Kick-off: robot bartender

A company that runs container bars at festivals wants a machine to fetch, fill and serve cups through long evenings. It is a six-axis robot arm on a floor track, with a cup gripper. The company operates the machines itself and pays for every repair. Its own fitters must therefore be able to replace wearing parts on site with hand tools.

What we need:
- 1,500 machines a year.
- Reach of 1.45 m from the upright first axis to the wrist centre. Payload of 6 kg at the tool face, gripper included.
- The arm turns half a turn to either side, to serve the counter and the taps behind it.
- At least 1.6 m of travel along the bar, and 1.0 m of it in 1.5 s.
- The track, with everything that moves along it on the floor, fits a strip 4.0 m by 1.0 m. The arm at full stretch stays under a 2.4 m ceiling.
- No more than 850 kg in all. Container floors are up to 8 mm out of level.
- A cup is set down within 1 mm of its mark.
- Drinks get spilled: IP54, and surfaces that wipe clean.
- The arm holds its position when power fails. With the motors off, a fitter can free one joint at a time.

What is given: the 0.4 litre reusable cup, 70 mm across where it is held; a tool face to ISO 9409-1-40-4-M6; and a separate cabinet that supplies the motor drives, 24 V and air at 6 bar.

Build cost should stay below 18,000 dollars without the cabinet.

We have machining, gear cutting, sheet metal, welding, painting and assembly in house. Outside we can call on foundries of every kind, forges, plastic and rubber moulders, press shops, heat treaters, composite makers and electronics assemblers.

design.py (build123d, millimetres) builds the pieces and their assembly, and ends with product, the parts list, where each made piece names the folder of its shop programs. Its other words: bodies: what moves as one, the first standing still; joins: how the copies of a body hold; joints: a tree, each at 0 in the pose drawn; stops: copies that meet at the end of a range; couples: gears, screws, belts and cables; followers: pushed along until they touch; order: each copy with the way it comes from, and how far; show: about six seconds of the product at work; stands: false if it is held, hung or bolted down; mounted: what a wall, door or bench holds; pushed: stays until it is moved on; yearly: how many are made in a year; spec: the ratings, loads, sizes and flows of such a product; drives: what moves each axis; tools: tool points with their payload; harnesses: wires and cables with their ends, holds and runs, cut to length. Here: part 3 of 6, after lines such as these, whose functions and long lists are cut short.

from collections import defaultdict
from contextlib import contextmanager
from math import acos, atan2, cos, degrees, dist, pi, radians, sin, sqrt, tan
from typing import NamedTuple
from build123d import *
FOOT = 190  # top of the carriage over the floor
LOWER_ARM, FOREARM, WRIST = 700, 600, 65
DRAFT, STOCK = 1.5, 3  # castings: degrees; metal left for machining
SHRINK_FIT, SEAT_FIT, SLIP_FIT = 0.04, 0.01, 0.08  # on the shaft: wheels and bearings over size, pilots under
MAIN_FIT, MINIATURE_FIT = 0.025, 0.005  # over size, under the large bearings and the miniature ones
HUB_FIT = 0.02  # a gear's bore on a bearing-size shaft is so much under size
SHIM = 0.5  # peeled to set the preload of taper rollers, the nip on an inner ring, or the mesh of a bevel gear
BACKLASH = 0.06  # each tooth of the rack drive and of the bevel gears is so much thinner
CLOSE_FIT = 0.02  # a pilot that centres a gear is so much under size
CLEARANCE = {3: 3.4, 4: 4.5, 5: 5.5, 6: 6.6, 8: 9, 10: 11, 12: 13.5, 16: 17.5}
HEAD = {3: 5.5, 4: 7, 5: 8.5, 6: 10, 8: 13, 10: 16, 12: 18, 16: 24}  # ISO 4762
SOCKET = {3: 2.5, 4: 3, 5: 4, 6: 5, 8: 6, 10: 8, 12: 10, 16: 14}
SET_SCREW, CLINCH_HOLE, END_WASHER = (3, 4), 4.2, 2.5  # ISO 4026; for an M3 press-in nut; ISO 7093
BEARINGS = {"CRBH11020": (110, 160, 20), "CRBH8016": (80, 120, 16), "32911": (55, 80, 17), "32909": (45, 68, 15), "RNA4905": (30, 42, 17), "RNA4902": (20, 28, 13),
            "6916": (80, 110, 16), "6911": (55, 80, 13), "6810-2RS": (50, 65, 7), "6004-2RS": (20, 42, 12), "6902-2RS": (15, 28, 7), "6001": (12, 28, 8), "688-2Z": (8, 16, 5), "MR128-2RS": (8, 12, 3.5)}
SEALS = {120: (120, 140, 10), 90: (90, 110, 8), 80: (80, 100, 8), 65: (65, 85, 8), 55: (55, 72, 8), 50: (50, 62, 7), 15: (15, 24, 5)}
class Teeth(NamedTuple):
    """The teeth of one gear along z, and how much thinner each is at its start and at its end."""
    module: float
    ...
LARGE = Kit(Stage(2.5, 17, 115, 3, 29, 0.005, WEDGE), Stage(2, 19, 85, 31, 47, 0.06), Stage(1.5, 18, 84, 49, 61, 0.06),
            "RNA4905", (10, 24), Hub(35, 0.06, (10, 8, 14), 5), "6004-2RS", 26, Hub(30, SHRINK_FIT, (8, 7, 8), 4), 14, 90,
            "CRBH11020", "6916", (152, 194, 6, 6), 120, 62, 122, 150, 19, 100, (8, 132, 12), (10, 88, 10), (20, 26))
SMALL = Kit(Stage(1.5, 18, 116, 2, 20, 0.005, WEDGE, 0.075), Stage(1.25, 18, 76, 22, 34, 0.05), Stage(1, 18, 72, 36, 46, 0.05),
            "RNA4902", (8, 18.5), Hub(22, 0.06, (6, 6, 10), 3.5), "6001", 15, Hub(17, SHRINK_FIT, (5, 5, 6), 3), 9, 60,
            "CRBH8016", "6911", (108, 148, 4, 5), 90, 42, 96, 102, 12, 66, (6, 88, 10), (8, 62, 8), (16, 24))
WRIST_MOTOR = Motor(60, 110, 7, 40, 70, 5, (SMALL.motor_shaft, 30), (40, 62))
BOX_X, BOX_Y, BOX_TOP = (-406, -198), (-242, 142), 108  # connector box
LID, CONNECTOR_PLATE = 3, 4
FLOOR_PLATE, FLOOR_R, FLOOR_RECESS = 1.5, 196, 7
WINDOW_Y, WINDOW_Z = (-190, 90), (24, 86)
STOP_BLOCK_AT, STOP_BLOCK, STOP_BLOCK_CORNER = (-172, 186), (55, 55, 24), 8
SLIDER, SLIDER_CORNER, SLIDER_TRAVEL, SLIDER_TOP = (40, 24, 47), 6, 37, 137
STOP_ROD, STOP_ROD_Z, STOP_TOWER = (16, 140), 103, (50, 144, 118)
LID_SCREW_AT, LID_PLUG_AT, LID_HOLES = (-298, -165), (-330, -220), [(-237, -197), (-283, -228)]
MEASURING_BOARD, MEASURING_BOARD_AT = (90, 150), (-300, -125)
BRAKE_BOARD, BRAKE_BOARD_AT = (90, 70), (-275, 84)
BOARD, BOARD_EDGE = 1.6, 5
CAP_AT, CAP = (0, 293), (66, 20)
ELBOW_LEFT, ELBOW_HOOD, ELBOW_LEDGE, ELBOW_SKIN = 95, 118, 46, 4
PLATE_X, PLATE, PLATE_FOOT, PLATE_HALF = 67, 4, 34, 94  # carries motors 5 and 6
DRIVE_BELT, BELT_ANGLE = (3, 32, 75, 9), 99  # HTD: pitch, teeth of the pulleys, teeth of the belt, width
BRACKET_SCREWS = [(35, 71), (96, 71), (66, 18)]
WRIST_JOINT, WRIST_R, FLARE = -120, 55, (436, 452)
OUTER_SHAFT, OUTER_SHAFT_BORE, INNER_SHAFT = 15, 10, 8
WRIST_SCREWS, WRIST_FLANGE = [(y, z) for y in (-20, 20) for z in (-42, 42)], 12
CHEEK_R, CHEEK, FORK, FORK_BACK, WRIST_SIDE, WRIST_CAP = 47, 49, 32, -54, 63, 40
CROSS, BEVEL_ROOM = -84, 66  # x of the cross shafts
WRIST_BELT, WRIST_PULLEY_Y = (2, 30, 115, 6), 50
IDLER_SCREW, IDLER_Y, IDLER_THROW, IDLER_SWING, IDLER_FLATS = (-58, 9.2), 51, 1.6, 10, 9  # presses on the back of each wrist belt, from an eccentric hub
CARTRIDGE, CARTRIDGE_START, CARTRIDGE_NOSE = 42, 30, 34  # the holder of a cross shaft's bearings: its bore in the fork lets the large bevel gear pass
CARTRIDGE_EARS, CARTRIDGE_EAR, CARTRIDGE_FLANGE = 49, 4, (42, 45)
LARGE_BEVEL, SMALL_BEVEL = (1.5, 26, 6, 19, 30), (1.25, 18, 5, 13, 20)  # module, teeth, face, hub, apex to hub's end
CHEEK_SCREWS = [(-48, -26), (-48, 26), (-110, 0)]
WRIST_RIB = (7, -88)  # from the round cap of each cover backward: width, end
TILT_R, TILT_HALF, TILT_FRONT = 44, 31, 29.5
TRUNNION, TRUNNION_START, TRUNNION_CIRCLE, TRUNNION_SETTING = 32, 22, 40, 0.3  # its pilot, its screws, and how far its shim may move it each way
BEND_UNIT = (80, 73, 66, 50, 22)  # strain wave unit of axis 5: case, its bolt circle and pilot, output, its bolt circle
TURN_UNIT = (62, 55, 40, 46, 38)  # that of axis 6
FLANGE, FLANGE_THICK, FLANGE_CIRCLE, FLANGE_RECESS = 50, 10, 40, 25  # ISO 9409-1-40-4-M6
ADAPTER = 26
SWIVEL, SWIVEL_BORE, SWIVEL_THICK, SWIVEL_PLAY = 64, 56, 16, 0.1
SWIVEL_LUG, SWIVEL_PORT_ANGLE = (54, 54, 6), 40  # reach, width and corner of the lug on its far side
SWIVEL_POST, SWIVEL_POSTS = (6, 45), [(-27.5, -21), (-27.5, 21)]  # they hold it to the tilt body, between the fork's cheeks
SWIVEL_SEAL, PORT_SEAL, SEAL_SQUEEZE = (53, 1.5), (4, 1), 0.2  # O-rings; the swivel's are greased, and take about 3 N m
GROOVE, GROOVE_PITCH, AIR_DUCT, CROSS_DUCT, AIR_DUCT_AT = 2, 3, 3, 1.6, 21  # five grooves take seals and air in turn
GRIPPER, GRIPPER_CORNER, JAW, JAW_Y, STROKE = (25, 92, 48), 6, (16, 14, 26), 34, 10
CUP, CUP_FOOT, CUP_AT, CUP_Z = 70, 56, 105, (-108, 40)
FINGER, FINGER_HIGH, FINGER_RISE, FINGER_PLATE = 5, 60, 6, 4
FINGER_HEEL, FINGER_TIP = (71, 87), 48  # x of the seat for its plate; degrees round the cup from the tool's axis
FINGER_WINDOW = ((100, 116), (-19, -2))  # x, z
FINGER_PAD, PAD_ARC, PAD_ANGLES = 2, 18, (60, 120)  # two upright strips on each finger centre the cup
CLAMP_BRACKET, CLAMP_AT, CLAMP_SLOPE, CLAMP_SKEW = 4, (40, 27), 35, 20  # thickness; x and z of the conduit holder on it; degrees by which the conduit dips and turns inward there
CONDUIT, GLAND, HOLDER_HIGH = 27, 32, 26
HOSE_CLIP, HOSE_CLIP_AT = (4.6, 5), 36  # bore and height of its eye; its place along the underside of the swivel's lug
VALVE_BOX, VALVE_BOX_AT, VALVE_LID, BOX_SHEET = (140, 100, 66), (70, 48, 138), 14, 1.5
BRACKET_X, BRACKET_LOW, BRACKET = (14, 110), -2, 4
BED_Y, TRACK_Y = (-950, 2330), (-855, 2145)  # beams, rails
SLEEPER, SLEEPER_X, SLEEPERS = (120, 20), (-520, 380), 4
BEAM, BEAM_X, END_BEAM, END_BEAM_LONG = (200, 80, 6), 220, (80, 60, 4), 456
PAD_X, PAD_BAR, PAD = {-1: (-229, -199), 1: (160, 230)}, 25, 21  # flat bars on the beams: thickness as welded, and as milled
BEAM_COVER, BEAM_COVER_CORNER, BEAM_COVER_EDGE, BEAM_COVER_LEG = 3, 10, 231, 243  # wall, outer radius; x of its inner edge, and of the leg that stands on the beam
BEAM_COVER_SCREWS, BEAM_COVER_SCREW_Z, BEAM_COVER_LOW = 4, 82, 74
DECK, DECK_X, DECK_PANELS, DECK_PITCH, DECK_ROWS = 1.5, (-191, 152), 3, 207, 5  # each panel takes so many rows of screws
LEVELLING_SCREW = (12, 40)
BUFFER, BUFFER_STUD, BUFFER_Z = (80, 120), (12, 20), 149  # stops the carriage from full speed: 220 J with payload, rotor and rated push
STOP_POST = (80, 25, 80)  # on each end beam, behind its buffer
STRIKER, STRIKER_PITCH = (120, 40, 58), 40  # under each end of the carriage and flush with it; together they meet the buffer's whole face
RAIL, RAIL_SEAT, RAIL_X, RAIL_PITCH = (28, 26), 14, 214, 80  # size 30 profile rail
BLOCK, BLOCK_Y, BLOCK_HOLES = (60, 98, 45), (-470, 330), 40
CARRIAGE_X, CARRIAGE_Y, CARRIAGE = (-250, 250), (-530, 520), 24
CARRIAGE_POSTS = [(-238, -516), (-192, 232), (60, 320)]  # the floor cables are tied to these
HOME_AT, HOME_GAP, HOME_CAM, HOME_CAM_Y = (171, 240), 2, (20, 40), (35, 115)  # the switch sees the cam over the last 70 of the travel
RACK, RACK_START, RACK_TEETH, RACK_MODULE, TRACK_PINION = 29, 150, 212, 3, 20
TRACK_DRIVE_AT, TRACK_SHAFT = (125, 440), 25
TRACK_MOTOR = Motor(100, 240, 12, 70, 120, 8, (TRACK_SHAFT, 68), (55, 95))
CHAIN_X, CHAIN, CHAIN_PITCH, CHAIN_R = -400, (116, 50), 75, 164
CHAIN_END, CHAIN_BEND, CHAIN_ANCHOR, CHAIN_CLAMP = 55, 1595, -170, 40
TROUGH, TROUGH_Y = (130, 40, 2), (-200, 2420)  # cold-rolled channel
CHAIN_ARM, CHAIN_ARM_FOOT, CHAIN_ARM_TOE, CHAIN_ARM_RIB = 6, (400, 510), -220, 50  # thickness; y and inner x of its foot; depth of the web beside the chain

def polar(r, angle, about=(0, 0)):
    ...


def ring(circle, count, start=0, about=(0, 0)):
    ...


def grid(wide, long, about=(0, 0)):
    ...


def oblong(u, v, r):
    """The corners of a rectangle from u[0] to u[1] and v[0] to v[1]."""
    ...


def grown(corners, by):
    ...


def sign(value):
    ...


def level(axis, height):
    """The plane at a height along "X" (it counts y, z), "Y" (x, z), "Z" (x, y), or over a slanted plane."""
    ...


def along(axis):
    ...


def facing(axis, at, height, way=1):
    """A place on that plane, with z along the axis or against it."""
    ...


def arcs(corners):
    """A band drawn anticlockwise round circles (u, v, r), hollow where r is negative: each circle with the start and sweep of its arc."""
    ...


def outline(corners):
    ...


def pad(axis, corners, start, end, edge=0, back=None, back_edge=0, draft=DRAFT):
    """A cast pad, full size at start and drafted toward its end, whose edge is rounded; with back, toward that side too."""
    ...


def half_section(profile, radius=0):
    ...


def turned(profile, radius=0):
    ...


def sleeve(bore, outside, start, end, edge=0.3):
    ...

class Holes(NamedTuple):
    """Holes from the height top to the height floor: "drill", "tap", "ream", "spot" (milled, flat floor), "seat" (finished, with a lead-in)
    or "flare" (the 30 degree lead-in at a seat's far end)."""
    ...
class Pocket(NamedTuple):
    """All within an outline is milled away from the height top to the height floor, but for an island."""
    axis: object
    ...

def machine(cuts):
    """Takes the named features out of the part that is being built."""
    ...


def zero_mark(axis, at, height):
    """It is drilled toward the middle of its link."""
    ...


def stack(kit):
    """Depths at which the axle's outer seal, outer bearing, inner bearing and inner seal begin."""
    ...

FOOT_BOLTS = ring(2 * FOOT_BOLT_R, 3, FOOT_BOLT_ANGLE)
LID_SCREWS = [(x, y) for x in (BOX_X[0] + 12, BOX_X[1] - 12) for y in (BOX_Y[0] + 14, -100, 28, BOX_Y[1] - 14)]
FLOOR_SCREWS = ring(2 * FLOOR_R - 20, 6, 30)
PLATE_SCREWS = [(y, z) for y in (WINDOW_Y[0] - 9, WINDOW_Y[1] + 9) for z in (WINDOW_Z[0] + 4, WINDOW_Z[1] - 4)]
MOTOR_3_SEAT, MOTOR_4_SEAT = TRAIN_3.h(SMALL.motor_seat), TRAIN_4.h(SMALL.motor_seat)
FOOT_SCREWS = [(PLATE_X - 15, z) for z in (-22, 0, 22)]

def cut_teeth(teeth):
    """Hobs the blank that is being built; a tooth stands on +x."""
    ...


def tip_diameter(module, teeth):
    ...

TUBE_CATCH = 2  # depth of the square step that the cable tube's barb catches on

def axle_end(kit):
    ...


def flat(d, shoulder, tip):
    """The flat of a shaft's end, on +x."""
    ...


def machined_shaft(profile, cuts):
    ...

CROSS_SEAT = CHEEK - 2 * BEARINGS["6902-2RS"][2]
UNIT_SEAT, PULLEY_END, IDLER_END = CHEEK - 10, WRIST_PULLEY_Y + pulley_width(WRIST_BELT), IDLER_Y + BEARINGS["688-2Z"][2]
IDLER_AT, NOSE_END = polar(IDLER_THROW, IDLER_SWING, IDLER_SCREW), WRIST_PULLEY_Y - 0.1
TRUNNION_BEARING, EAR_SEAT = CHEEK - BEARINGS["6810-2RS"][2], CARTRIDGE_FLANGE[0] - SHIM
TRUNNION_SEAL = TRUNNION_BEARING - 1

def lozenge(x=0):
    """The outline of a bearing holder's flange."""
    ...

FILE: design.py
WRIST_CUTS = {
    "joint face": Pocket("X", [(0, 0, 100)], WRIST_JOINT - 4, WRIST_JOINT),
    "pilot": Holes("X", [(0, 0)], BEVEL_ROOM, WRIST_JOINT, WRIST_JOINT + 8, "seat"),
    "bevel room": Holes("X", [(0, 0)], BEVEL_ROOM - 1, WRIST_JOINT + 8, FORK_BACK - 6, "spot"),
    "screws": Holes("X", WRIST_SCREWS, CLEARANCE[6], WRIST_JOINT, WRIST_JOINT + WRIST_FLANGE + 1),
    "dowel": Holes("X", [(0, 47)], 5, WRIST_JOINT, WRIST_JOINT + 9, "ream"),
    **{f"{side} half of the fork": Pocket("Z", oblong((FORK_BACK, 70), (-FORK, FORK), 10.2), 56 * way, -way) for side, way in (("upper", 1), ("lower", -1))},
    **{f"{side} screw recess {k}": Pocket("Z", oblong((WRIST_JOINT + WRIST_FLANGE, FORK_BACK + 12), (y - 10, y + 10), 4.2), 56 * sign(z), z - 5.5 * sign(z))
       for k, (y, z) in enumerate(WRIST_SCREWS, 1) for side in ["upper" if z > 0 else "lower"]},
    **{f"{side} {name}": cut for side, way in (("left", 1), ("right", -1)) for name, cut in {
        "cheek": Pocket("Y", oblong((-170, 90), (-100, 100), 40), way * (CHEEK + STOCK), way * CHEEK),
        "holder recess": Pocket("Y", grown(lozenge(CROSS), 0.8), way * CHEEK, way * EAR_SEAT),
        "holder seat": Holes("Y", [(CROSS, 0)], CARTRIDGE, way * EAR_SEAT, way * 23, "seat"),
        "holder screws": Holes("Y", ring(CARTRIDGE_EARS, 2, 90, (CROSS, 0)), 3, way * EAR_SEAT, way * (EAR_SEAT - 8), "tap"),
        "idler screw": Holes("Y", [(IDLER_SCREW[0], -way * IDLER_SCREW[1])], 3, way * CHEEK, way * (CHEEK - 11), "tap"),
        "cover screws": Holes("Y", CHEEK_SCREWS, 4, way * CHEEK, way * (CHEEK - 9), "tap")}.items()},
    "trunnion bearing seat": Holes("Y", [(0, 0)], BEARINGS["6810-2RS"][1], CHEEK, TRUNNION_BEARING - TRUNNION_SETTING, "seat"),
    "trunnion seal seat": Holes("Y", [(0, 0)], SEALS[50][1], TRUNNION_BEARING - TRUNNION_SETTING, TRUNNION_SEAL - SEALS[50][2], "seat"),
    "trunnion hole": Holes("Y", [(0, 0)], SEALS[50][0] + 3, TRUNNION_SEAL - SEALS[50][2], FORK - 4, "spot"),
    "unit recess": Holes("Y", [(0, 0)], BEND_UNIT[0] + 1, -CHEEK, -UNIT_SEAT, "spot"),
    "unit pilot": Holes("Y", [(0, 0)], BEND_UNIT[2], -UNIT_SEAT, 4 - FORK, "seat"),
    "unit screws": Holes("Y", ring(BEND_UNIT[1], 8, 22.5), 3, -UNIT_SEAT, 1 - FORK, "tap"),
    "zero mark": zero_mark("Z", (0, -FORK - 4), CHEEK_R + 0.2),
}


def wrist_skin():
    back = WRIST_JOINT - 4
    with BuildPart() as wrist:
        add(facing("X", (0, 0), 0) * turned([(0, back - 1), (2 * WRIST_R, back - 1), (2 * WRIST_R, WRIST_JOINT + WRIST_FLANGE), (138, -15), (138, 60), (0, 60)]))
        add(pad("Y", [(0, 0, CHEEK_R + 1), (back + 3, WRIST_R - 1, 3), (back + 3, 1 - WRIST_R, 3)], 0, CHEEK + STOCK, back=-CHEEK - STOCK), mode=Mode.INTERSECT)
    return wrist.part


def wrist_rooms():
    """The cores of the fork and of the bevel room."""
    return [pad("Y", oblong((FORK_BACK + STOCK, 75), (-75, 75), 10), 0, FORK - STOCK, 8, back=STOCK - FORK, back_edge=8),
            facing("X", (0, 0), 0) * turned([(0, WRIST_JOINT - 42), (BEVEL_ROOM - 6, WRIST_JOINT - 40), (BEVEL_ROOM - 6, FORK_BACK - 9), (0, FORK_BACK - 9)])]


def make_wrist_fork():
    with BuildPart() as wrist:
        add(wrist_skin())
        add(wrist_rooms(), mode=Mode.SUBTRACT)
        machine(WRIST_CUTS)
    return wrist.part


WRIST_COVER_CUTS = {"joint face": Pocket("Y", oblong((-160, 90), (-90, 90), 40), CHEEK - 1.5, CHEEK),
                    "bearing relief": Holes("Y", [(0, 0)], BEARINGS["6810-2RS"][1] + 1, CHEEK, CHEEK + TRUNNION_SETTING, "spot"),
                    "trunnion relief": Holes("Y", [(0, 0)], SEALS[50][0] + 8, CHEEK + TRUNNION_SETTING, CHEEK + 1.8, "spot"),
                    "holder relief": Holes("Y", [(CROSS, 0)], CARTRIDGE_NOSE + 3, CHEEK, CHEEK + 1.8, "spot"),
                    "idler room": Holes("Y", [(IDLER_SCREW[0], -IDLER_SCREW[1])], 21, CHEEK, IDLER_END + 1, "spot"),
                    "idler screw room": Holes("Y", [(IDLER_SCREW[0], -IDLER_SCREW[1])], 7, IDLER_END + 1, IDLER_END + 3.5, "spot"),
                    "counterbores": Holes("Y", CHEEK_SCREWS, 8.5, WRIST_SIDE, CHEEK + 3, "spot"),
                    "screws": Holes("Y", CHEEK_SCREWS, CLEARANCE[4], CHEEK, CHEEK + 4)}


def wrist_cover_skin():
    rows = [(CHEEK - 1.5, CHEEK_R - 0.8, 30.7), (CHEEK + 3, CHEEK_R - 1, 30.5), (WRIST_SIDE - 2, 25, 16)]  # y, radius about axis 5 and at the rear
    with BuildPart() as cover:
        loft([level("Y", y) * outline([(0, 0, front), (CROSS, 0, rear)]) for y, front, rear in rows], ruled=True)
        add(pad("Y", [(0, 0, WRIST_CAP / 2 + 0.5)], WRIST_SIDE - 3, WRIST_SIDE, 1, draft=10))
        add(pad("Y", [(x, 0, WRIST_RIB[0] / 2) for x in (0, WRIST_RIB[1])], WRIST_SIDE - 3, WRIST_SIDE - 0.5, 0.8, draft=10))
        add(pad("Y", [(0, 0, 13), (CROSS, 0, 13)], CHEEK - 2, PULLEY_END + 1, 1, draft=3), mode=Mode.SUBTRACT)
    return cover.part


def make_wrist_cover():
    with BuildPart() as cover:
        add(wrist_cover_skin())
        machine(WRIST_COVER_CUTS)
    return cover.part


TILT_WEB = 8 - TILT_HALF
TRUNNION_SCREWS = ring(TRUNNION_CIRCLE, 4, 45)
TILT_CUTS = {"trunnion seat": Holes("Z", [(0, 0)], TRUNNION, TILT_HALF, 16, "seat"),
             "trunnion screws": Holes("Z", TRUNNION_SCREWS, 3, TILT_HALF, TILT_HALF - 9, "tap"),
             "gear room": Holes("Z", [(0, 0)], TRUNNION - 1, 16, TILT_WEB, "spot"),
             "output pilot": Holes("Z", [(0, 0)], BEND_UNIT[3], -TILT_HALF, 2 - TILT_HALF, "seat"),
             "output screws": Holes("Z", ring(BEND_UNIT[4], 6), CLEARANCE[4], 2 - TILT_HALF, TILT_WEB + 1),
             "front face": Pocket("X", oblong((-80, 80), (-80, 80), 30), TILT_R, TILT_FRONT),
             "unit pilot": Holes("X", [(0, 0)], TURN_UNIT[2], TILT_FRONT, TILT_FRONT - 2.5, "seat"),
             "gear hole": Holes("X", [(0, 0)], 28, TILT_FRONT - 2.5, 5, "spot"),
             "unit screws": Holes("X", ring(TURN_UNIT[1], 8, 22.5), 3, TILT_FRONT, TILT_FRONT - 7.5, "tap"),
             "swivel posts": Holes("X", [(-z, y) for y, z in SWIVEL_POSTS], 4, TILT_FRONT, TILT_FRONT - 7.5, "tap"),
             "zero mark 5": zero_mark("Y", (0, 5 - TILT_HALF), -TILT_R), "zero mark 6": zero_mark("Y", (0, 0), -TILT_R)}
TILT_DRUM = [(0, -TILT_HALF), (2 * TILT_R, -TILT_HALF, 1.5), (2 * TILT_R, TILT_HALF, 1.5), (0, TILT_HALF)]


def make_tilt_body():
    with BuildPart() as body:
        revolve(half_section(TILT_DRUM), Axis.Z)
        machine(TILT_CUTS)
    return body.part


TRUNNION_CUTS = {"counterbores": Holes("Z", TRUNNION_SCREWS, HEAD[3] + 0.5, NOSE_END, CHEEK - 5, "spot"),
                 "screws": Holes("Z", TRUNNION_SCREWS, CLEARANCE[3], CHEEK - 5, TILT_HALF),
                 "puller threads": Holes("Z", ring(TRUNNION_CIRCLE, 2), 4, NOSE_END, CHEEK - 8, "tap")}
HOLDER_CUTS = {"flange": Pocket("Z", [(0, 0, CARTRIDGE_EARS)], CARTRIDGE_FLANGE[1], CARTRIDGE_FLANGE[0] - 0.5, lozenge()),
               "screws": Holes("Z", ring(CARTRIDGE_EARS, 2, 90), CLEARANCE[3], CARTRIDGE_FLANGE[1], CARTRIDGE_FLANGE[0] - 0.5)}
HOLDER_GROOVE = (CARTRIDGE - 3, 35, 37.8)  # for its O-ring: diameter, from, to
CROSS_BORE = BEARINGS["6902-2RS"][1] - SEAT_FIT


def trunnion_profile():
    """Pilot, shoulder for the shim, the track of seal and bearing, and a rim that the bearing lies against."""
    journal, pilot, shoulder = BEARINGS["6810-2RS"][0], TRUNNION - CLOSE_FIT, TILT_HALF + SHIM
    return [(CROSS_BORE, TRUNNION_START, 0.4), (pilot, TRUNNION_START, 0.6), (pilot, shoulder), (journal + SEAT_FIT, shoulder, 1), (journal + SEAT_FIT, CHEEK),
            (journal + 3, CHEEK), (journal + 3, NOSE_END, 0.2), (24, NOSE_END), (24, CHEEK), (CROSS_BORE, CHEEK)]


def bearing_holder_profile():
    pilot, flange, (under, over) = CARTRIDGE - CLOSE_FIT, CARTRIDGE_EARS + 2 * CARTRIDGE_EAR + 1, CARTRIDGE_FLANGE
    return [(CROSS_BORE, CARTRIDGE_START, 0.4), (pilot, CARTRIDGE_START, 0.6), (pilot, under), (flange, under), (flange, over), (CARTRIDGE_NOSE, over),
            (CARTRIDGE_NOSE, NOSE_END, 0.3), (24, NOSE_END), (24, CHEEK), (CROSS_BORE, CHEEK)]


def cross_shaft_profile(bevel, seat):
    """The seat of a bevel gear, a collar, the journal of both bearings, and the pulley's seat."""
    start, journal, end = bevel_front(bevel), BEARINGS["6902-2RS"][0] + SEAT_FIT, INNER_SHAFT + SEAT_FIT
    return [(0, start), (seat + SEAT_FIT, start, 0.4), (seat + SEAT_FIT, bevel[4]), (18, bevel[4]), (18, CROSS_SEAT), (journal, CROSS_SEAT),
            (journal, WRIST_PULLEY_Y, 0.4), (end, WRIST_PULLEY_Y), (end, PULLEY_END, 0.4), (0, PULLEY_END)]


CROSS_SHAFT_CUTS = flat(INNER_SHAFT, WRIST_PULLEY_Y, PULLEY_END)
IDLER_JOURNAL = BEARINGS["688-2Z"][0] + MINIATURE_FIT
IDLER_PROFILE = [(0, CHEEK), (10, CHEEK, 0.3), (10, IDLER_Y), (IDLER_JOURNAL, IDLER_Y), (IDLER_JOURNAL, IDLER_END, 0.4), (0, IDLER_END)]
IDLER_CUTS = {"screw": Holes("Z", [(-IDLER_THROW, 0)], 3.2, IDLER_END, CHEEK - 0.5),
              **{f"{name} flat": Pocket("Z", oblong((-12, 12), sorted((side * IDLER_FLATS / 2, side * 14)), 3.2), CHEEK, IDLER_Y + 0.2) for name, side in (("near", -1), ("far", 1))}}


def make_trunnion():
    """It is built up on the bench with its shaft and bevel gear, and screwed to the tilt body over the shim that sets their mesh."""
    return machined_shaft(trunnion_profile(), TRUNNION_CUTS)


def make_bearing_holder():
    """It slides into the fork from outside with its cross shaft and bevel gear; a shim under each ear sets the mesh, with the wrist on the forearm."""
    floor, start, end = HOLDER_GROOVE
    with BuildPart() as holder:
        revolve(half_section(bearing_holder_profile()), Axis.Z)
        revolve(half_section([(floor, start), (CARTRIDGE, start), (CARTRIDGE, end), (floor, end)]), Axis.Z, mode=Mode.SUBTRACT)
        machine(HOLDER_CUTS)
    return holder.part


def make_bend_cross_shaft():
    return machined_shaft(cross_shaft_profile(LARGE_BEVEL, OUTER_SHAFT), CROSS_SHAFT_CUTS)


def make_turn_cross_shaft():
    return machined_shaft(cross_shaft_profile(SMALL_BEVEL, INNER_SHAFT), CROSS_SHAFT_CUTS)


def make_idler_hub():
    """A thin spanner swings it about its screw, which then clamps it to the cheek. It sets the path of the 230 belt from 229.5 to 231.1."""
    return machined_shaft(IDLER_PROFILE, IDLER_CUTS)


def bevel_front(bevel):
    module, teeth, face, _, _ = bevel
    return round(module * (teeth / 2 + 1) - face * cos(radians(45)))


def bevel_heel(bevel):
    return bevel[0] * (bevel[1] / 2 + 3)


def mitre_gear(bevel, shaft, stock=0):
    """A straight 45 degree bevel gear with spherical involute flanks; its apex is the origin, and a tooth points to +x."""
    module, teeth, face, hub, back = bevel
    pitch, cone, base = module * teeth / 2, radians(45), sin(radians(45)) * cos(radians(20))
    slant = pitch / sin(cone)
    tip, root, foot = cone + module / slant, cone - 1.25 * module / slant, pi / 2 - acos(base)
    unrolled = lambda a: acos(min(1, cos(a) / cos(foot))) / base - acos(min(1, tan(foot) / tan(a)))
    half_gap = lambda a: degrees((pi * module / 2 + BACKLASH) / (2 * pitch) - unrolled(cone) + unrolled(a))
    bore, rim, toe, heel = shaft - HUB_FIT - 2 * stock, 2 * slant * sin(tip), slant - face, bevel_heel(bevel)

    def gap(z):
        angles = (foot + 0.015, cone + 0.02, tip + 0.01)
        left, right = ([(*polar(z * tan(a), side * half_gap(a)), z) for a in angles] for side in (1, -1))
        floor = [(*polar(z * tan(root), side * 0.85 * half_gap(foot)), z) for side in (1, -1)]
        return Wire([Edge.make_three_point_arc(*left), Edge.make_line(left[2], right[2]), Edge.make_three_point_arc(*right[::-1]),
                     Edge.make_line(right[0], floor[1]), Edge.make_line(floor[1], floor[0]), Edge.make_line(floor[0], left[0])])

    with BuildPart() as gear:
        revolve(half_section([(bore, bevel_front(bevel)), (2 * toe * sin(root) - 1, bevel_front(bevel)), (2 * toe * sin(tip), toe * cos(tip)), (rim, slant * cos(tip)),
                              (rim, heel), (hub, heel), (hub, back), (bore, back, 0.4 + stock)]), Axis.Z)
        with PolarLocations(0, teeth, 180 / teeth):
            add(Solid.make_loft([gap(toe / 2), gap(heel + 1)], ruled=True), mode=Mode.SUBTRACT)
    return gear.part


def make_large_bevel():
    return mitre_gear(LARGE_BEVEL, OUTER_SHAFT)


def make_small_bevel():
    return mitre_gear(SMALL_BEVEL, INNER_SHAFT)


FLANGE_BACK = WRIST - FLANGE_THICK
OUTPUT_END = FLANGE_BACK + 3.5  # of the spigot that centres the flange
OUTPUT_SCREWS = ring(TURN_UNIT[4], 4, 90)[1:]
TOOL_SCREWS, TOOL_DOWEL = ring(FLANGE_CIRCLE, 4, 45), [(0, FLANGE_CIRCLE / 2)]
FLANGE_PROFILE = [(20, FLANGE_BACK, 0.4), (FLANGE, FLANGE_BACK, 0.5), (FLANGE, WRIST, 0.5), (FLANGE_RECESS, WRIST, 0.5), (FLANGE_RECESS, WRIST - 6), (20, WRIST - 6)]
FLANGE_CUTS = {"counterbores": Holes("Z", OUTPUT_SCREWS, 9, WRIST, WRIST - 5.5, "spot"),
               "screws": Holes("Z", OUTPUT_SCREWS, CLEARANCE[5], WRIST - 5.5, FLANGE_BACK - 0.5),
               "tool screws": Holes("Z", TOOL_SCREWS, 6, WRIST, FLANGE_BACK - 2, "tap"),
               "tool dowel": Holes("Z", TOOL_DOWEL, 6, WRIST, WRIST - 6, "ream"),
               "zero mark": zero_mark("Y", (0, FLANGE_BACK + 2), FLANGE / 2)}


def make_tool_flange():
    with BuildPart() as flange:
        revolve(half_section(FLANGE_PROFILE), Axis.Z)
        machine(FLANGE_CUTS)
    return flange.part


# ======== Small pieces

CAP_PROFILE = [(CLEARANCE[6], 0), (CAP[0], 0, 0.5), (CAP[0], CAP[1], 2.5), (CLEARANCE[6], CAP[1])]


def make_cap():
    return turned(CAP_PROFILE)


STOP_BLOCK_CUTS = {"counterbore": Holes("Z", [(0, 0)], HEAD[12] + 2, STOP_BLOCK[2], STOP_BLOCK[2] - 10, "spot"),
                   "screw": Holes("Z", [(0, 0)], CLEARANCE[12], STOP_BLOCK[2] - 10, -0.5)}


def make_stop_block():
    """It is parked on the shelf. Screwed to the limit pad, it meets the frame's stop pin and cuts axis 1 short."""
    with BuildPart() as block:
        with BuildSketch():
            RectangleRounded(*STOP_BLOCK[:2], STOP_BLOCK_CORNER)
        extrude(amount=STOP_BLOCK[2])
        machine(STOP_BLOCK_CUTS)
    return block.part


SLIDER_CUTS = {"rod": Holes("Y", [(0, STOP_ROD_Z - SLIDER_TOP + SLIDER[2])], STOP_ROD[0] + 0.25, SLIDER[1] / 2, -SLIDER[1] / 2 - 0.5)}


def make_stop_slider():
    """The end stop of axis 1. The frame's pin pushes it along its rod to either end of the slot, 4.6 degrees past half a turn."""
    with BuildPart() as slider:
        with BuildSketch():
            RectangleRounded(*SLIDER[:2], SLIDER_CORNER)
        extrude(amount=SLIDER[2])
        machine(SLIDER_CUTS)
    return slider.part


def cable_tube_profile(kit):
    """Lines an axle, so that the cables slide on plastic; its barb snaps out behind a step in the axle's far end."""
    bore, start, end = kit.bore, axle_end(kit), stack(kit)[3] + 10
    ledge = start + TUBE_CATCH - 0.3
    return [(bore - 4, start - 3), (bore - 1.2, start - 3), (bore + 1, start + 0.3), (bore + 1, ledge), (bore - 0.4, ledge), (bore - 0.4, end), (bore + 8, end + 0.8),
            (bore + 8, end + 3.2), (bore - 4, end + 4.4), (bore - 8, end + 2.4)]


def make_cable_tube():
    return turned(cable_tube_profile(LARGE))


def make_small_cable_tube():
    return turned(cable_tube_profile(SMALL))


# ======== Gripper pieces: x from the tool face

SWIVEL_BACK = TILT_FRONT + SWIVEL_POST[1] - WRIST  # the swivel's heights count from the tool flange
SWIVEL_MIDDLE, SWIVEL_FRONT, SWIVEL_JOURNAL = SWIVEL_BACK + SWIVEL_THICK / 2, SWIVEL_BACK + SWIVEL_THICK, SWIVEL_BORE - SWIVEL_PLAY
GROOVES_AT = [SWIVEL_MIDDLE + k * GROOVE_PITCH for k in range(-2, 3)]
ADAPTER_GROOVES = [(SWIVEL_BORE - 2 * (SWIVEL_SEAL[1] - SEAL_SQUEEZE), z - GROOVE / 2, z + GROOVE / 2) for z in GROOVES_AT]
ADAPTER_PROFILE = [(0, -4), (FLANGE_RECESS - SLIP_FIT, -4, 0.6), (FLANGE_RECESS - SLIP_FIT, 0), (FLANGE - 1, 0, 0.5), (FLANGE - 1, 6),
                   (SWIVEL_JOURNAL, 8), (SWIVEL_JOURNAL, ADAPTER, 0.5), (0, ADAPTER)]  # necked, so that it passes the fork at full bend
GRIPPER_SCREWS, GRIPPER_PORTS = [(0, -9), (0, 9)], [(-AIR_DUCT_AT, 0), (AIR_DUCT_AT, 0)]
ADAPTER_CUTS = {"dowel": Holes("Z", TOOL_DOWEL, 6, 0, 6.5, "ream"),
                "counterbores": Holes("Z", TOOL_SCREWS, HEAD[6] + 0.5, ADAPTER, 13, "spot"),
                "screws": Holes("Z", TOOL_SCREWS, CLEARANCE[6], 0, 14),
                "gripper screws": Holes("Z", GRIPPER_SCREWS, 5, ADAPTER, ADAPTER - 10.5, "tap"),
                "port seals": Holes("Z", GRIPPER_PORTS, PORT_SEAL[0] + 2 * PORT_SEAL[1], ADAPTER, ADAPTER - 0.75 * PORT_SEAL[1], "spot"),
                **{f"duct {k}": Holes("Z", [at], AIR_DUCT, ADAPTER, z - GROOVE) for k, at, z in zip((1, 2), GRIPPER_PORTS, GROOVES_AT[1::2])},
                **{f"cross duct {k}": Holes("X", [(0, z)], CROSS_DUCT, sign(x) * SWIVEL_JOURNAL / 2, x) for k, (x, _), z in zip((1, 2), GRIPPER_PORTS, GROOVES_AT[1::2])}}


def make_gripper_adapter():
    with BuildPart() as adapter:
        revolve(half_section(ADAPTER_PROFILE), Axis.Z)
        for floor, start, end in ADAPTER_GROOVES:
            revolve(half_section([(floor, start), (SWIVEL, start), (SWIVEL, end), (floor, end)]), Axis.Z, mode=Mode.SUBTRACT)
        machine(ADAPTER_CUTS)
    return adapter.part


SWIVEL_OUTLINE = [(0, 0, SWIVEL / 2), *((SWIVEL_LUG[2] - SWIVEL_LUG[0], side * (SWIVEL_LUG[1] / 2 - SWIVEL_LUG[2]), SWIVEL_LUG[2]) for side in (1, -1))]
FAR_PORT, CLAMP_SCREWS = (-13, GROOVES_AT[1]), (3, 13)
LUG_UNDER = Plane((0, 0, 0), z_dir=(*polar(1, arcs(SWIVEL_OUTLINE)[0][3]), 0), x_dir=(*polar(1, arcs(SWIVEL_OUTLINE)[0][3] + 90), 0))
SWIVEL_CUTS = {"bore": Holes("Z", [(0, 0)], SWIVEL_BORE, SWIVEL_BACK, SWIVEL_FRONT + 0.5, "seat"),
               "screws": Holes("Z", SWIVEL_POSTS, CLEARANCE[4], SWIVEL_BACK, SWIVEL_BACK + 7),
               "counterbores": Holes("Z", SWIVEL_POSTS, HEAD[4] + 0.5, SWIVEL_FRONT, SWIVEL_BACK + 6, "spot"),
               "bracket screws": Holes("X", [(y, SWIVEL_MIDDLE) for y in CLAMP_SCREWS], 4, -SWIVEL_LUG[0], 9.5 - SWIVEL_LUG[0], "tap"),
               "far port": Holes("X", [FAR_PORT], 3, -SWIVEL_LUG[0], 5 - SWIVEL_LUG[0], "tap"),
               "hose clip": Holes(LUG_UNDER, [(-HOSE_CLIP_AT, SWIVEL_MIDDLE)], 3, SWIVEL / 2, SWIVEL / 2 - 5, "tap"),
               "far duct": Holes("X", [FAR_PORT], 2.5, -SWIVEL_LUG[0], -22),
               "near port": Holes(Plane.YZ.rotated((0, 0, SWIVEL_PORT_ANGLE)), [(0, GROOVES_AT[3])], 3, SWIVEL / 2, SWIVEL_BORE / 2 - 2, "tap")}


def make_swivel_ring():
    """It is centred on the adapter's seals before its screws are tightened."""
    with BuildPart() as swivel:
        extrude(level("Z", SWIVEL_BACK) * outline(SWIVEL_OUTLINE), SWIVEL_THICK)
        machine(SWIVEL_CUTS)
    return swivel.part


JAW_X = ADAPTER + GRIPPER[0]
FINGER_SCREWS, HEEL_SCREW = [(JAW_X + 10, z) for z in (-7, 7)], (FINGER_HEEL[0] + 7, FINGER_RISE)
FINGER_Z = (FINGER_RISE - FINGER_HIGH / 2, FINGER_RISE + FINGER_HIGH / 2)


def finger_cuts(side):
    """Of the left finger (1) or the right one (-1)."""
    return {"window": Pocket("Y", oblong(*FINGER_WINDOW, 2.5), side * (CUP / 2 + FINGER_PAD + FINGER + 1), side * (CUP / 2 - 1)),
            "screw": Holes("Y", [HEEL_SCREW], 5, side * JAW_Y, side * (JAW_Y - 14), "tap")}


def finger_section():
    """A shell round the cup, with a thick heel. Its plate butts against the heel's shoulder, so that one screw holds it, and it is changed with the size of cup."""
    (back, shoulder), inner = FINGER_HEEL, CUP / 2 + FINGER_PAD
    inside, outside = ([*(polar(r, angle, (CUP_AT, 0)) for angle in (FINGER_TIP, 90)), (x, sqrt(r ** 2 - (CUP_AT - x) ** 2))] for r, x in ((inner, back), (inner + FINGER, shoulder)))
    with BuildSketch() as section:
        with BuildLine():
            ThreePointArc(*inside)
            ThreePointArc(*outside)
            Line(inside[0], outside[0])
            Polyline(inside[2], (back - 2, inside[2][1]), (back - 2, JAW_Y - 2), (back, JAW_Y), (shoulder, JAW_Y), outside[2])
        make_face()
        fillet(section.vertices().filter_by(lambda v: v.X > CUP_AT), 2)
        fillet(section.vertices().group_by(Axis.Y)[0], 0.8)
    return section.sketch


def finger_blank(side):
    with BuildPart() as blank:
        extrude(Pos(0, 0, FINGER_RISE) * finger_section(), FINGER_HIGH / 2, both=True)
        if side < 0:
            mirror(about=Plane.XZ, mode=Mode.REPLACE)
    return blank.part


def cup_finger(side):
    with BuildPart() as finger:
        add(finger_blank(side))
        machine(finger_cuts(side))
    return finger.part


def make_finger():
    return cup_finger(1)


def make_right_finger():
    return cup_finger(-1)


# ======== Sheet pieces

class Tray(NamedTuple):
    """A sheet on z = 0 with square flanges: outside sizes, and each flange's outside height (negative: downward). Bends have a radius of one thickness."""
    x: tuple
    y: tuple
    thickness: float
    flanges: dict

    def web(self):
        """What stays flat between the bends."""
        bend = 2 * self.thickness
        return [(low + bend * (f"-{axis}" in self.flanges), high - bend * (f"+{axis}" in self.flanges)) for axis, (low, high) in zip("XY", self[:2])]

def folded(tray, cuts):
    t, r, (x, y) = tray.thickness, tray.thickness, tray.web()
    with BuildPart() as sheet:
        with Locations((x[0], y[0], 0)):
            Box(x[1] - x[0], y[1] - y[0], t, align=Align.MIN)
        for (way, axis), height in tray.flanges.items():
            out, up = along(axis) * (1 if way == "+" else -1), Vector(0, 0, sign(height))
            root = Vector(x[way == "+"], sum(y) / 2) if axis == "X" else Vector(sum(x) / 2, y[way == "+"])
            with BuildSketch(Plane(root + Vector(0, 0, t / 2) + up * (r + t / 2), out, out.cross(up))):
                Circle(r + t)
                Circle(r, mode=Mode.SUBTRACT)
                Rectangle(r + t + 1, r + t + 1, align=(Align.MIN, Align.MAX), mode=Mode.INTERSECT)
                with Locations((r, 0)):
                    Rectangle(t, abs(height) - r - t, align=Align.MIN)
            span = y if axis == "X" else x
            extrude(amount=(span[1] - span[0]) / 2, both=True)
        machine(cuts)
    return sheet.part


def plate(corners, thickness, cuts):
    with BuildPart() as sheet:
        extrude(outline(corners), thickness)
        machine(cuts)
    return sheet.part


def through(at, d, thickness, kind="spot", fine=0):
    return Holes("Z", at, d, thickness, 0 if kind == "spot" else -4, kind, fine)


# The finger plate counts x and z of the tool.
FINGER_PLATE_OUTLINE = oblong((JAW_X + 2, FINGER_HEEL[1]), FINGER_Z, 3)
FINGER_PLATE_CUTS = {"screws": through([*FINGER_SCREWS, HEEL_SCREW], CLEARANCE[5], FINGER_PLATE)}


def make_finger_plate():
    return plate(FINGER_PLATE_OUTLINE, FINGER_PLATE, FINGER_PLATE_CUTS)


# The clamp bracket lies on the swivel's lug, and counts x and z from the tool flange.
CLAMP_BRACKET_OUTLINE = [(SWIVEL_MIDDLE, CLAMP_SCREWS[0], 7), (*CLAMP_AT, 9), (SWIVEL_MIDDLE, CLAMP_SCREWS[1], 7)]
CLAMP_BRACKET_CUTS = {"screws": through([(SWIVEL_MIDDLE, z) for z in CLAMP_SCREWS], CLEARANCE[4], CLAMP_BRACKET), "holder": through([CLAMP_AT], 6, CLAMP_BRACKET, "tap")}


def make_clamp_bracket():
    return plate(CLAMP_BRACKET_OUTLINE, CLAMP_BRACKET, CLAMP_BRACKET_CUTS)


LID_OUTLINE = grown(oblong(BOX_X, BOX_Y, 12), -2)
LID_CUTS = {"screws": through(LID_SCREWS, CLEARANCE[6], LID), "blanking screw": through([LID_SCREW_AT], 6, LID, "tap"),
            "blanking plug": through([LID_PLUG_AT], 16, LID, "tap", 1.5), "equipment holes": through(LID_HOLES, SET_SCREW[0], LID, "tap")}
FLOOR_OUTLINE = [(0, 0, FLOOR_R - 1)]
FLOOR_CUTS = {"screws": through(FLOOR_SCREWS, CLEARANCE[5], FLOOR_PLATE)}

# The connector plate counts y and z of the base.
CONNECTOR_OUTLINE = oblong((WINDOW_Y[0] - 20, WINDOW_Y[1] + 20), (WINDOW_Z[0] - 9, WINDOW_Z[1] + 9), 9)
POWER_AT, (SIGNAL_AT, USER_AT, AIR_AT) = (12, sum(WINDOW_Z) / 2), ((y, 42) for y in (-165, -115, -68))
BUTTONS_AT = [(-172 + 24 * k, 76) for k in range(6)]  # one frees each brake
POWER_SOCKET, ROUND_SOCKET = (80, 36), 20
POWER_SCREWS = grid(POWER_SOCKET[0] - 10, POWER_SOCKET[1] + 12, POWER_AT)
CONNECTOR_CUTS = {"screws": through(PLATE_SCREWS, CLEARANCE[6], CONNECTOR_PLATE),
                  "power socket": Pocket("Z", oblong(*((c - s / 2, c + s / 2) for c, s in zip(POWER_AT, POWER_SOCKET)), 3), CONNECTOR_PLATE, 0),
                  "its screws": through(POWER_SCREWS, 4, CONNECTOR_PLATE, "tap"),
                  "round sockets": through([SIGNAL_AT, USER_AT], ROUND_SOCKET, CONNECTOR_PLATE, "tap", 1),
                  "air union and buttons": through([AIR_AT, *BUTTONS_AT], 12, CONNECTOR_PLATE, "tap", 1)}


def make_base_lid():
    return plate(LID_OUTLINE, LID, LID_CUTS)


def make_floor_plate():
    return plate(FLOOR_OUTLINE, FLOOR_PLATE, FLOOR_CUTS)


def make_connector_plate():
    return plate(CONNECTOR_OUTLINE, CONNECTOR_PLATE, CONNECTOR_CUTS)


def belt_centres(belt):
    return belt[0] * (belt[2] - belt[1]) / 2


def slot(at, d):
    return Pocket("Z", [(at[0], at[1] + side * 1.5, d / 2) for side in (-1, 1)], PLATE, 0)


# The motor plate counts y and z of the elbow; its slots tension the belts.
WRIST_MOTORS = {5: polar(belt_centres(DRIVE_BELT), BELT_ANGLE), 6: polar(belt_centres(DRIVE_BELT), -BELT_ANGLE)}
ELBOW_POST = (-12, 0)
MOTOR_PLATE = Tray((MOTOR_3_SEAT, 23), (-PLATE_HALF - 3, PLATE_HALF + 3), PLATE, {"-X": -PLATE_FOOT})
MOTOR_PLATE_CUTS = {**{f"pilot {n}": slot(at, WRIST_MOTOR.pilot + 0.5) for n, at in WRIST_MOTORS.items()},
                    **{f"screw {n}.{k}": slot(at, CLEARANCE[5]) for n, centre in WRIST_MOTORS.items() for k, at in enumerate(ring(WRIST_MOTOR.circle, 4, 45, centre))},
                    "room for motor 4": Pocket("Z", oblong((15, 40), (-32, 32), 3), PLATE, 0),
                    "post": through([ELBOW_POST], 6, PLATE, "tap"),
                    "foot screws": Holes("X", [(z, x - PLATE_X) for x, z in FOOT_SCREWS], CLEARANCE[5], MOTOR_3_SEAT, MOTOR_3_SEAT + PLATE + 1)}


def make_motor_plate():
    return folded(MOTOR_PLATE, MOTOR_PLATE_CUTS)


NUT_PLATE_OUTLINE = oblong(*[(-WRIST_MOTOR.square / 2 - 1, WRIST_MOTOR.square / 2 + 1)] * 2, 6)
NUT_PLATE_CUTS = {"pilot": through([(0, 0)], WRIST_MOTOR.pilot + 1, PLATE), "screws": through(ring(WRIST_MOTOR.circle, 4, 45), WRIST_MOTOR.screw, PLATE, "tap")}


def make_nut_plate():
    """It slides with its motor, so that the belt is tensioned with one key from behind."""
    return plate(NUT_PLATE_OUTLINE, PLATE, NUT_PLATE_CUTS)


# Valve box, lid and bracket count x and y of the elbow.
BOX_SPAN = [(c - s / 2, c + s / 2) for c, s in zip(VALVE_BOX_AT[:2], VALVE_BOX)]
BOX_SCREWS, VALVE_SCREWS = grid(70, 50, (sum(BRACKET_X) / 2, 56)), [(52, 44), (78, 44)]
BOX_LID_SCREWS = [(VALVE_BOX_AT[1] + side * 34, VALVE_BOX[2] - 6) for side in (-1, 1)]
BOX_INLET, BOX_OUTLET, BOX_GROMMET, BOX_LID_GAP = (70, 34), (26, 28), 16, 1.4
BOX = Tray(*BOX_SPAN, BOX_SHEET, dict.fromkeys(("-X", "+X", "-Y", "+Y"), VALVE_BOX[2]))
BOX_LID = Tray(*((low - 1.7, high + 1.7) for low, high in BOX_SPAN), BOX_SHEET, dict.fromkeys(BOX.flanges, -VALVE_LID))
BOX_BRACKET = Tray(BRACKET_X, (18, ELBOW_LEFT + BRACKET), BRACKET, {"+Y": BRACKET_LOW - VALVE_BOX_AT[2]})
BOX_CUTS = {"screws": through(BOX_SCREWS, CLEARANCE[4], BOX_SHEET), "valve screws": through(VALVE_SCREWS, CLEARANCE[3], BOX_SHEET),
            "inlet": Holes("X", [BOX_INLET], BOX_GROMMET, BOX.x[0], BOX.x[0] + 2, "spot"), "outlet": Holes("X", [BOX_OUTLET], GLAND + 0.5, BOX.x[1], BOX.x[1] - 2, "spot"),
            **{f"lid screws {way}": Holes("X", BOX_LID_SCREWS, CLINCH_HOLE, x, x - way * 2) for x, way in zip(BOX.x, (-1, 1))}}
BOX_LID_CUTS = {f"screws {way}": Holes("X", [(y, z - VALVE_BOX[2] - BOX_LID_GAP) for y, z in BOX_LID_SCREWS], CLEARANCE[3], x, x - way * 2) for x, way in zip(BOX_LID.x, (-1, 1))}
BRACKET_CUTS = {"box screws": through(BOX_SCREWS, 4, BRACKET, "tap"), "valve screws": through(VALVE_SCREWS, 3, BRACKET, "tap"),
                "screws": Holes("Y", [(x, z - VALVE_BOX_AT[2] + BRACKET) for x, z in BRACKET_SCREWS], CLEARANCE[6], ELBOW_LEFT + BRACKET, ELBOW_LEFT, "spot")}


def make_valve_box():
    return folded(BOX, BOX_CUTS)


def make_valve_box_lid():
    return folded(BOX_LID, BOX_LID_CUTS)


def make_box_bracket():
    return folded(BOX_BRACKET, BRACKET_CUTS)


# ======== Track, in the coordinates of the floor

BEAM_TOP, TRACK_LONG = SLEEPER[1] + BEAM[1], TRACK_Y[1] - TRACK_Y[0]
RAIL_FOOT = BEAM_TOP + PAD
BED_LONG, BED_MIDDLE = BED_Y[1] - BED_Y[0], sum(BED_Y) / 2
SLEEPER_Y = [BED_Y[0] + SLEEPER[0] / 2 + k * (BED_LONG - SLEEPER[0]) / (SLEEPERS - 1) for k in range(SLEEPERS)]
RAIL_SCREWS = range(TRACK_Y[0] + TRACK_LONG % RAIL_PITCH // 2, TRACK_Y[1], RAIL_PITCH)
RACK_LONG, RACK_LINE = RACK_TEETH * pi * RACK_MODULE, TRACK_DRIVE_AT[0] + RACK_MODULE * TRACK_PINION / 2
RACK_HOLES = [(-16, RACK_LONG / 2 + 245 * k) for k in range(-4, 5)]  # from the pitch line and from the rack's far end
RACK_SCREWS = [(RACK_LINE - x, RACK_START + RACK_LONG - y) for x, y in RACK_HOLES]
CHAIN_LOW = SLEEPER[1] + TROUGH[2] + CHAIN[1] / 2  # the middle of the lower run
CHAIN_HIGH = CHAIN_LOW + 2 * CHAIN_R
SLEEPER_CUTS = {"anchors": through([(SLEEPER_X[0] + 22, 0), (SLEEPER_X[1] - 30, 0)], CLEARANCE[16], SLEEPER[1], "drill"),
                "levelling screws": through([(SLEEPER_X[0] + 22, -38), (SLEEPER_X[1] - 30, -38)], LEVELLING_SCREW[0], SLEEPER[1], "tap"),
                "earth screw": Holes("Z", [(SLEEPER_X[0] + 22, 42)], 6, SLEEPER[1], SLEEPER[1] - 10, "tap")}
POST_CUTS = {"buffer": Holes("Y", [(0, 0)], BUFFER_STUD[0], STOP_POST[1], -4, "tap")}
DECK_Y = [BED_MIDDLE + (k - (DECK_PANELS - 1) / 2) * DECK_ROWS * DECK_PITCH for k in range(DECK_PANELS)]
DECK_OUTLINE = oblong(DECK_X, [side * (DECK_ROWS * DECK_PITCH - 1) / 2 for side in (-1, 1)], 2)
DECK_SCREWS = [(x, (k - (DECK_ROWS - 1) / 2) * DECK_PITCH) for x in (DECK_X[0] + 14, DECK_X[1] - 11) for k in range(DECK_ROWS)]
DECK_CUTS = {"screws": through(DECK_SCREWS, 8, DECK)}
BEAM_SIDE = BEAM_X + BEAM[0] / 2
BEAM_COVER_HOLES = [(BED_Y[0] + 50 + k * (BED_LONG / 2 - 100) / (BEAM_COVER_SCREWS - 1), BEAM_COVER_SCREW_Z) for k in range(BEAM_COVER_SCREWS)]
BEAM_COVER_CUTS = {"screws": Holes("X", BEAM_COVER_HOLES, 7, BEAM_SIDE + BEAM_COVER, BEAM_SIDE - 1)}


CAM_SCREWS = [(HOME_AT[0], HOME_CAM_Y[0] + 15), (HOME_AT[0], HOME_CAM_Y[1] - 15)]
CAM_CUTS = {"counterbores": Holes("Z", CAM_SCREWS, HEAD[6] + 1.5, HOME_CAM[1], HOME_CAM[1] - 10, "spot"), "screws": Holes("Z", CAM_SCREWS, CLEARANCE[6], HOME_CAM[1] - 10, -0.5)}


TRACK_MIDDLE = sum(TRACK_Y) / 2
NEAR_HALF, FAR_HALF = (TRACK_Y[0], TRACK_MIDDLE), (TRACK_MIDDLE, TRACK_Y[1])


def pad_cuts(side, span=TRACK_Y):
    """Milled and tapped on the welded bed, one half at a time. On the right a rib stays standing, and rail and rack are pushed against it;
    the left rail is set from the right one by the carriage."""
    (low, high), (start, end) = PAD_X[side], span
    seats = {"rail": (RAIL_X - RAIL[0] / 2, high + 30), "rack": (low - 30, RACK_LINE - RACK_MODULE + RACK)} if side > 0 else {"rail": (low - 30, high + 30)}
    taps = {"rail": ([(side * RAIL_X, y) for y in RAIL_SCREWS], 8), **({"rack": (RACK_SCREWS, 8), "cam": (CAM_SCREWS, 6)} if side > 0 else {})}
    return {**{f"{name} seat": Pocket("Z", oblong(x, (start - 40, end + 40), 11), BEAM_TOP + PAD_BAR, RAIL_FOOT) for name, x in seats.items()},
            **{f"{name} screws": Holes("Z", here, d, RAIL_FOOT, RAIL_FOOT - 15, "tap") for name, (at, d) in taps.items() if (here := [(x, y) for x, y in at if start < y < end])}}


def pad_bar(side, span):
    with BuildPart() as bar:
        with Locations((PAD_X[side][0], span[0], BEAM_TOP)):
            Box(PAD_X[side][1] - PAD_X[side][0], span[1] - span[0], PAD_BAR, align=Align.MIN)
    return bar.part


def rail_pad(side, span):
    with BuildPart() as bar:
        add(pad_bar(side, span))
        machine(pad_cuts(side, span))
    return bar.part


def make_cam_pad():
    return rail_pad(1, NEAR_HALF)


def make_rack_pad():
    return rail_pad(1, FAR_HALF)


def make_plain_pad():
    return rail_pad(-1, NEAR_HALF)


def make_home_cam():
    with BuildPart() as cam:
        with Locations((HOME_AT[0], HOME_CAM_Y[0], 0)):
            Box(HOME_CAM[0], HOME_CAM_Y[1] - HOME_CAM_Y[0], HOME_CAM[1], align=(Align.CENTER, Align.MIN, Align.MIN))
        machine(CAM_CUTS)
    return cam.part


def box_section(wide, high, wall):
    """Cold-formed to EN 10219."""
    with BuildSketch() as section:
        RectangleRounded(wide, high, 2 * wall)
        RectangleRounded(wide - 2 * wall, high - 2 * wall, wall, mode=Mode.SUBTRACT)
    return section.sketch


def beam_cuts(side):
    deep = BEAM[2] + 2
    return {"deck screws": Holes("Z", [(x, middle + y) for middle in DECK_Y for x, y in DECK_SCREWS if sign(x) == side], 6, BEAM_TOP, BEAM_TOP - deep, "tap"),
            "cover screws": Holes("X", [(y + k * BED_LONG / 2, z) for k in (0, 1) for y, z in BEAM_COVER_HOLES], 5, side * BEAM_SIDE, side * (BEAM_SIDE - deep), "tap")}


def beam(side):
    with BuildPart() as tube:
        extrude(level("Y", BED_Y[1]) * Pos(side * BEAM_X, BEAM_TOP - BEAM[1] / 2) * box_section(*BEAM), BED_LONG)
        machine(beam_cuts(side))
    return tube.part


def make_rack_beam():
    return beam(1)


def make_plain_beam():
    return beam(-1)


def make_end_beam():
    with BuildPart() as tube:
        extrude(Plane.YZ * box_section(*END_BEAM), END_BEAM_LONG / 2, both=True)
    return tube.part


def beam_cover_section():
    """It counts x and z. Its top lies level with the rail's foot, and the blocks pass over it."""
    t, outside, under = BEAM_COVER, BEAM_SIDE + BEAM_COVER, RAIL_FOOT - BEAM_COVER
    with BuildSketch() as section:
        with BuildLine():
            top = FilletPolyline((BEAM_COVER_EDGE, RAIL_FOOT), (outside, RAIL_FOOT), (outside, BEAM_COVER_LOW), radius=BEAM_COVER_CORNER)
            below = FilletPolyline((BEAM_COVER_EDGE, under), (BEAM_SIDE, under), (BEAM_SIDE, BEAM_COVER_LOW), radius=BEAM_COVER_CORNER - t)
            for end in (0, 1):
                Line(top @ end, below @ end)
        make_face()
        with Locations((BEAM_COVER_LEG, BEAM_TOP)):
            Rectangle(t, under - BEAM_TOP, align=Align.MIN)
        fillet(section.vertices().filter_by(lambda v: v.X < BEAM_COVER_LEG + 2 * t or v.Y < BEAM_TOP), 0.8)
    return section.sketch


def make_beam_cover():
    """Two lie end to end on each beam. They are screwed to its side, so that their top is smooth and wipes clean."""
    with BuildPart() as cover:
        extrude(level("Y", BED_Y[0]) * beam_cover_section(), BED_LONG / 2, dir=(0, 1, 0))
        machine(BEAM_COVER_CUTS)
    return cover.part


def make_deck_panel():
    return plate(DECK_OUTLINE, DECK, DECK_CUTS)


def make_sleeper():
    with BuildPart() as bar:
        with Locations((sum(SLEEPER_X) / 2, 0, SLEEPER[1] / 2)):
            Box(SLEEPER_X[1] - SLEEPER_X[0], *SLEEPER)
        machine(SLEEPER_CUTS)
    return bar.part


def make_stop_post():
    with BuildPart() as post:
        Box(*STOP_POST, align=(Align.CENTER, Align.MIN, Align.CENTER))
        machine(POST_CUTS)
    return post.part


BLOCKS = [(side * RAIL_X, y) for side in (-1, 1) for y in BLOCK_Y]
BLOCK_SCREWS = [at for centre in BLOCKS for at in grid(BLOCK_HOLES, BLOCK_HOLES, centre)]
ARM_SCREWS = [(CHAIN_ARM_TOE - 14, sum(CHAIN_ARM_FOOT) / 2 + side * 35) for side in (-1, 1)]
STRIKER_Y = [end - sign(end) * STRIKER[1] / 2 for end in CARRIAGE_Y]
STRIKER_CUTS = {"screws": Holes("Z", [(k * STRIKER_PITCH, 0) for k in (-1, 0, 1)], 12, 0, -25, "tap")}
CARRIAGE_OUTLINE = oblong(CARRIAGE_X, CARRIAGE_Y, 15)
CARRIAGE_CUTS = {"gearbox pilot": through([TRACK_DRIVE_AT], TRACK_MOTOR.pilot + 1, CARRIAGE),
                 "block screws": through(BLOCK_SCREWS, CLEARANCE[8], CARRIAGE, "drill"),
                 "striker screws": through([(x, y) for x, _ in STRIKER_CUTS["screws"].at for y in STRIKER_Y], CLEARANCE[12], CARRIAGE, "drill"),
                 "gearbox screws": through(ring(TRACK_MOTOR.circle, 4, 45, TRACK_DRIVE_AT), 8, CARRIAGE, "tap"),
                 "arm screws": through(ARM_SCREWS, 8, CARRIAGE, "tap"),
                 "home switch": through([HOME_AT], 12, CARRIAGE, "tap", 1),
                 "posts": through(CARRIAGE_POSTS, 6, CARRIAGE, "tap"),
                 "foot bolts": through([(-y, x) for x, y in FOOT_BOLTS], 16, CARRIAGE, "tap")}


def make_carriage():
    return plate(CARRIAGE_OUTLINE, CARRIAGE, CARRIAGE_CUTS)


def make_striker():
    with BuildPart() as block:
        Box(*STRIKER, align=(Align.CENTER, Align.CENTER, Align.MAX))
        machine(STRIKER_CUTS)
    return block.part


def chain_screws(end):
    return [(CHAIN_X + side * (CHAIN[0] / 2 - 7), end + 20) for side in (-1, 1)]


# The chain's arm stands on edge: its x is the floor's z, and its z the floor's -x.
ARM_WEB, CHAIN_SEAT = CHAIN_X + CHAIN[0] / 2 + 16, CHAIN_HIGH - CHAIN[1] / 2
TOW_ARM = Tray((FOOT, CHAIN_SEAT), (CHAIN_END, CHAIN_ARM_FOOT[1]), CHAIN_ARM, {"-X": ARM_WEB - CHAIN_ARM - CHAIN_ARM_TOE, "+X": CHAIN[0] + 20})
TOW_ARM_CUTS = {"throat": Pocket("Z", oblong((0, CHAIN_SEAT - CHAIN_ARM_RIB), (CHAIN_END - 60, CHAIN_ARM_FOOT[0]), 50), CHAIN_ARM, TOW_ARM.flanges["-X"]),
                "foot screws": Holes("X", [(y, ARM_WEB - x) for x, y in ARM_SCREWS], CLEARANCE[8], FOOT, FOOT + CHAIN_ARM, "spot"),
                "chain screws": Holes("X", [(y, ARM_WEB - x) for x, y in chain_screws(CHAIN_END)], 6, CHAIN_SEAT, CHAIN_SEAT - 9, "tap")}
TROUGH_CUTS = {"chain screws": through(chain_screws(CHAIN_ANCHOR), CLEARANCE[6], TROUGH[2], "drill")}


def make_tow_arm():
    return folded(TOW_ARM, TOW_ARM_CUTS)


def make_chain_trough():
    wide, high, wall = TROUGH
    with BuildPart() as trough:
        with BuildSketch(level("Y", TROUGH_Y[1])):
            with Locations((CHAIN_X, high / 2)):
                Rectangle(wide, high)
            with Locations((CHAIN_X, high / 2 + wall)):
                Rectangle(wide - 2 * wall, high, mode=Mode.SUBTRACT)
        extrude(amount=TROUGH_Y[1] - TROUGH_Y[0])
        machine(TROUGH_CUTS)
    return trough.part


TRACK_PINION_PROFILE = sleeve(TRACK_SHAFT, tip_diameter(RACK_MODULE, TRACK_PINION), 0, RACK - 1, 0.5)
TRACK_TEETH = Teeth(RACK_MODULE, TRACK_PINION, 0, RACK - 1, BACKLASH, BACKLASH)
TRACK_KEY = (8, TRACK_SHAFT / 2 + 3.3)  # DIN 6885: width, reach of the keyway


def make_track_pinion():
    with BuildPart() as pinion:
        revolve(half_section(TRACK_PINION_PROFILE), Axis.Z)
        cut_teeth(TRACK_TEETH)
        Box(TRACK_KEY[1], TRACK_KEY[0], RACK, align=(Align.MIN, Align.CENTER, Align.MIN), mode=Mode.SUBTRACT)
    return pinion.part


# ======== Circuit boards, bare

def board(size):
    with BuildPart() as laminate:
        Box(*size, BOARD, align=(Align.CENTER, Align.CENTER, Align.MIN))
        with Locations(*grid(size[0] - 2 * BOARD_EDGE, size[1] - 2 * BOARD_EDGE)):
            Hole(1.6)
    return laminate.part


def make_measuring_board():
    return board(MEASURING_BOARD)


def make_brake_board():
    return board(BRAKE_BOARD)


# ======== Bought parts

def hex_socket(across, top, depth):
    """Sinks a hexagon into the part that is being built."""
    with BuildSketch() as hexagon:
        RegularPolygon(across / 2, 6, major_radius=False)
    extrude(Plane.XY.offset(top) * hexagon.sketch, -depth, mode=Mode.SUBTRACT)


def hexagon(across, start, end):
    with BuildPart() as bar:
        with BuildSketch(Plane.XY.offset(start)):
            RegularPolygon(across / 2, 6, major_radius=False)
        extrude(amount=end - start)
    return bar.part


def shank(d, length):
    return [(0, -length), (d, -length, min(0.12 * d, 0.6)), (d, 0)]


def cap_screw(d, length):
    with BuildPart() as screw:
        revolve(half_section([*shank(d, length), (HEAD[d], 0), (HEAD[d], d, 0.09 * d), (0, d)]), Axis.Z)
        hex_socket(SOCKET[d], d, 0.55 * d)
    return screw.part


def button_screw():
    """ISO 7380 M5 x 10."""
    with BuildPart() as screw:
        with BuildSketch(Plane.XZ):
            with BuildLine():
                Polyline((1.9, 2.75), (0, 2.75), (0, -10), (1.9, -10), (2.5, -9.4), (2.5, 0), (4.75, 0), (4.75, 0.4))
                ThreePointArc((4.75, 0.4), (3.5, 1.85), (1.9, 2.75))
            make_face()
        revolve(axis=Axis.Z)
        hex_socket(3, 2.75, 2)
    return screw.part


def set_screw(d, length):
    with BuildPart() as screw:
        revolve(half_section([*shank(d, length), (0, 0)]), Axis.Z)
        hex_socket(d / 2, 0, 2)
    return screw.part


def clinch_nut():
    """Its knurled collar stands in the sheet."""
    return turned([(3, -1.5), (6.4, -1.5, 0.3), (6.4, 0), (CLINCH_HOLE + 0.06, 0), (CLINCH_HOLE + 0.06, BOX_SHEET), (3, BOX_SHEET)])
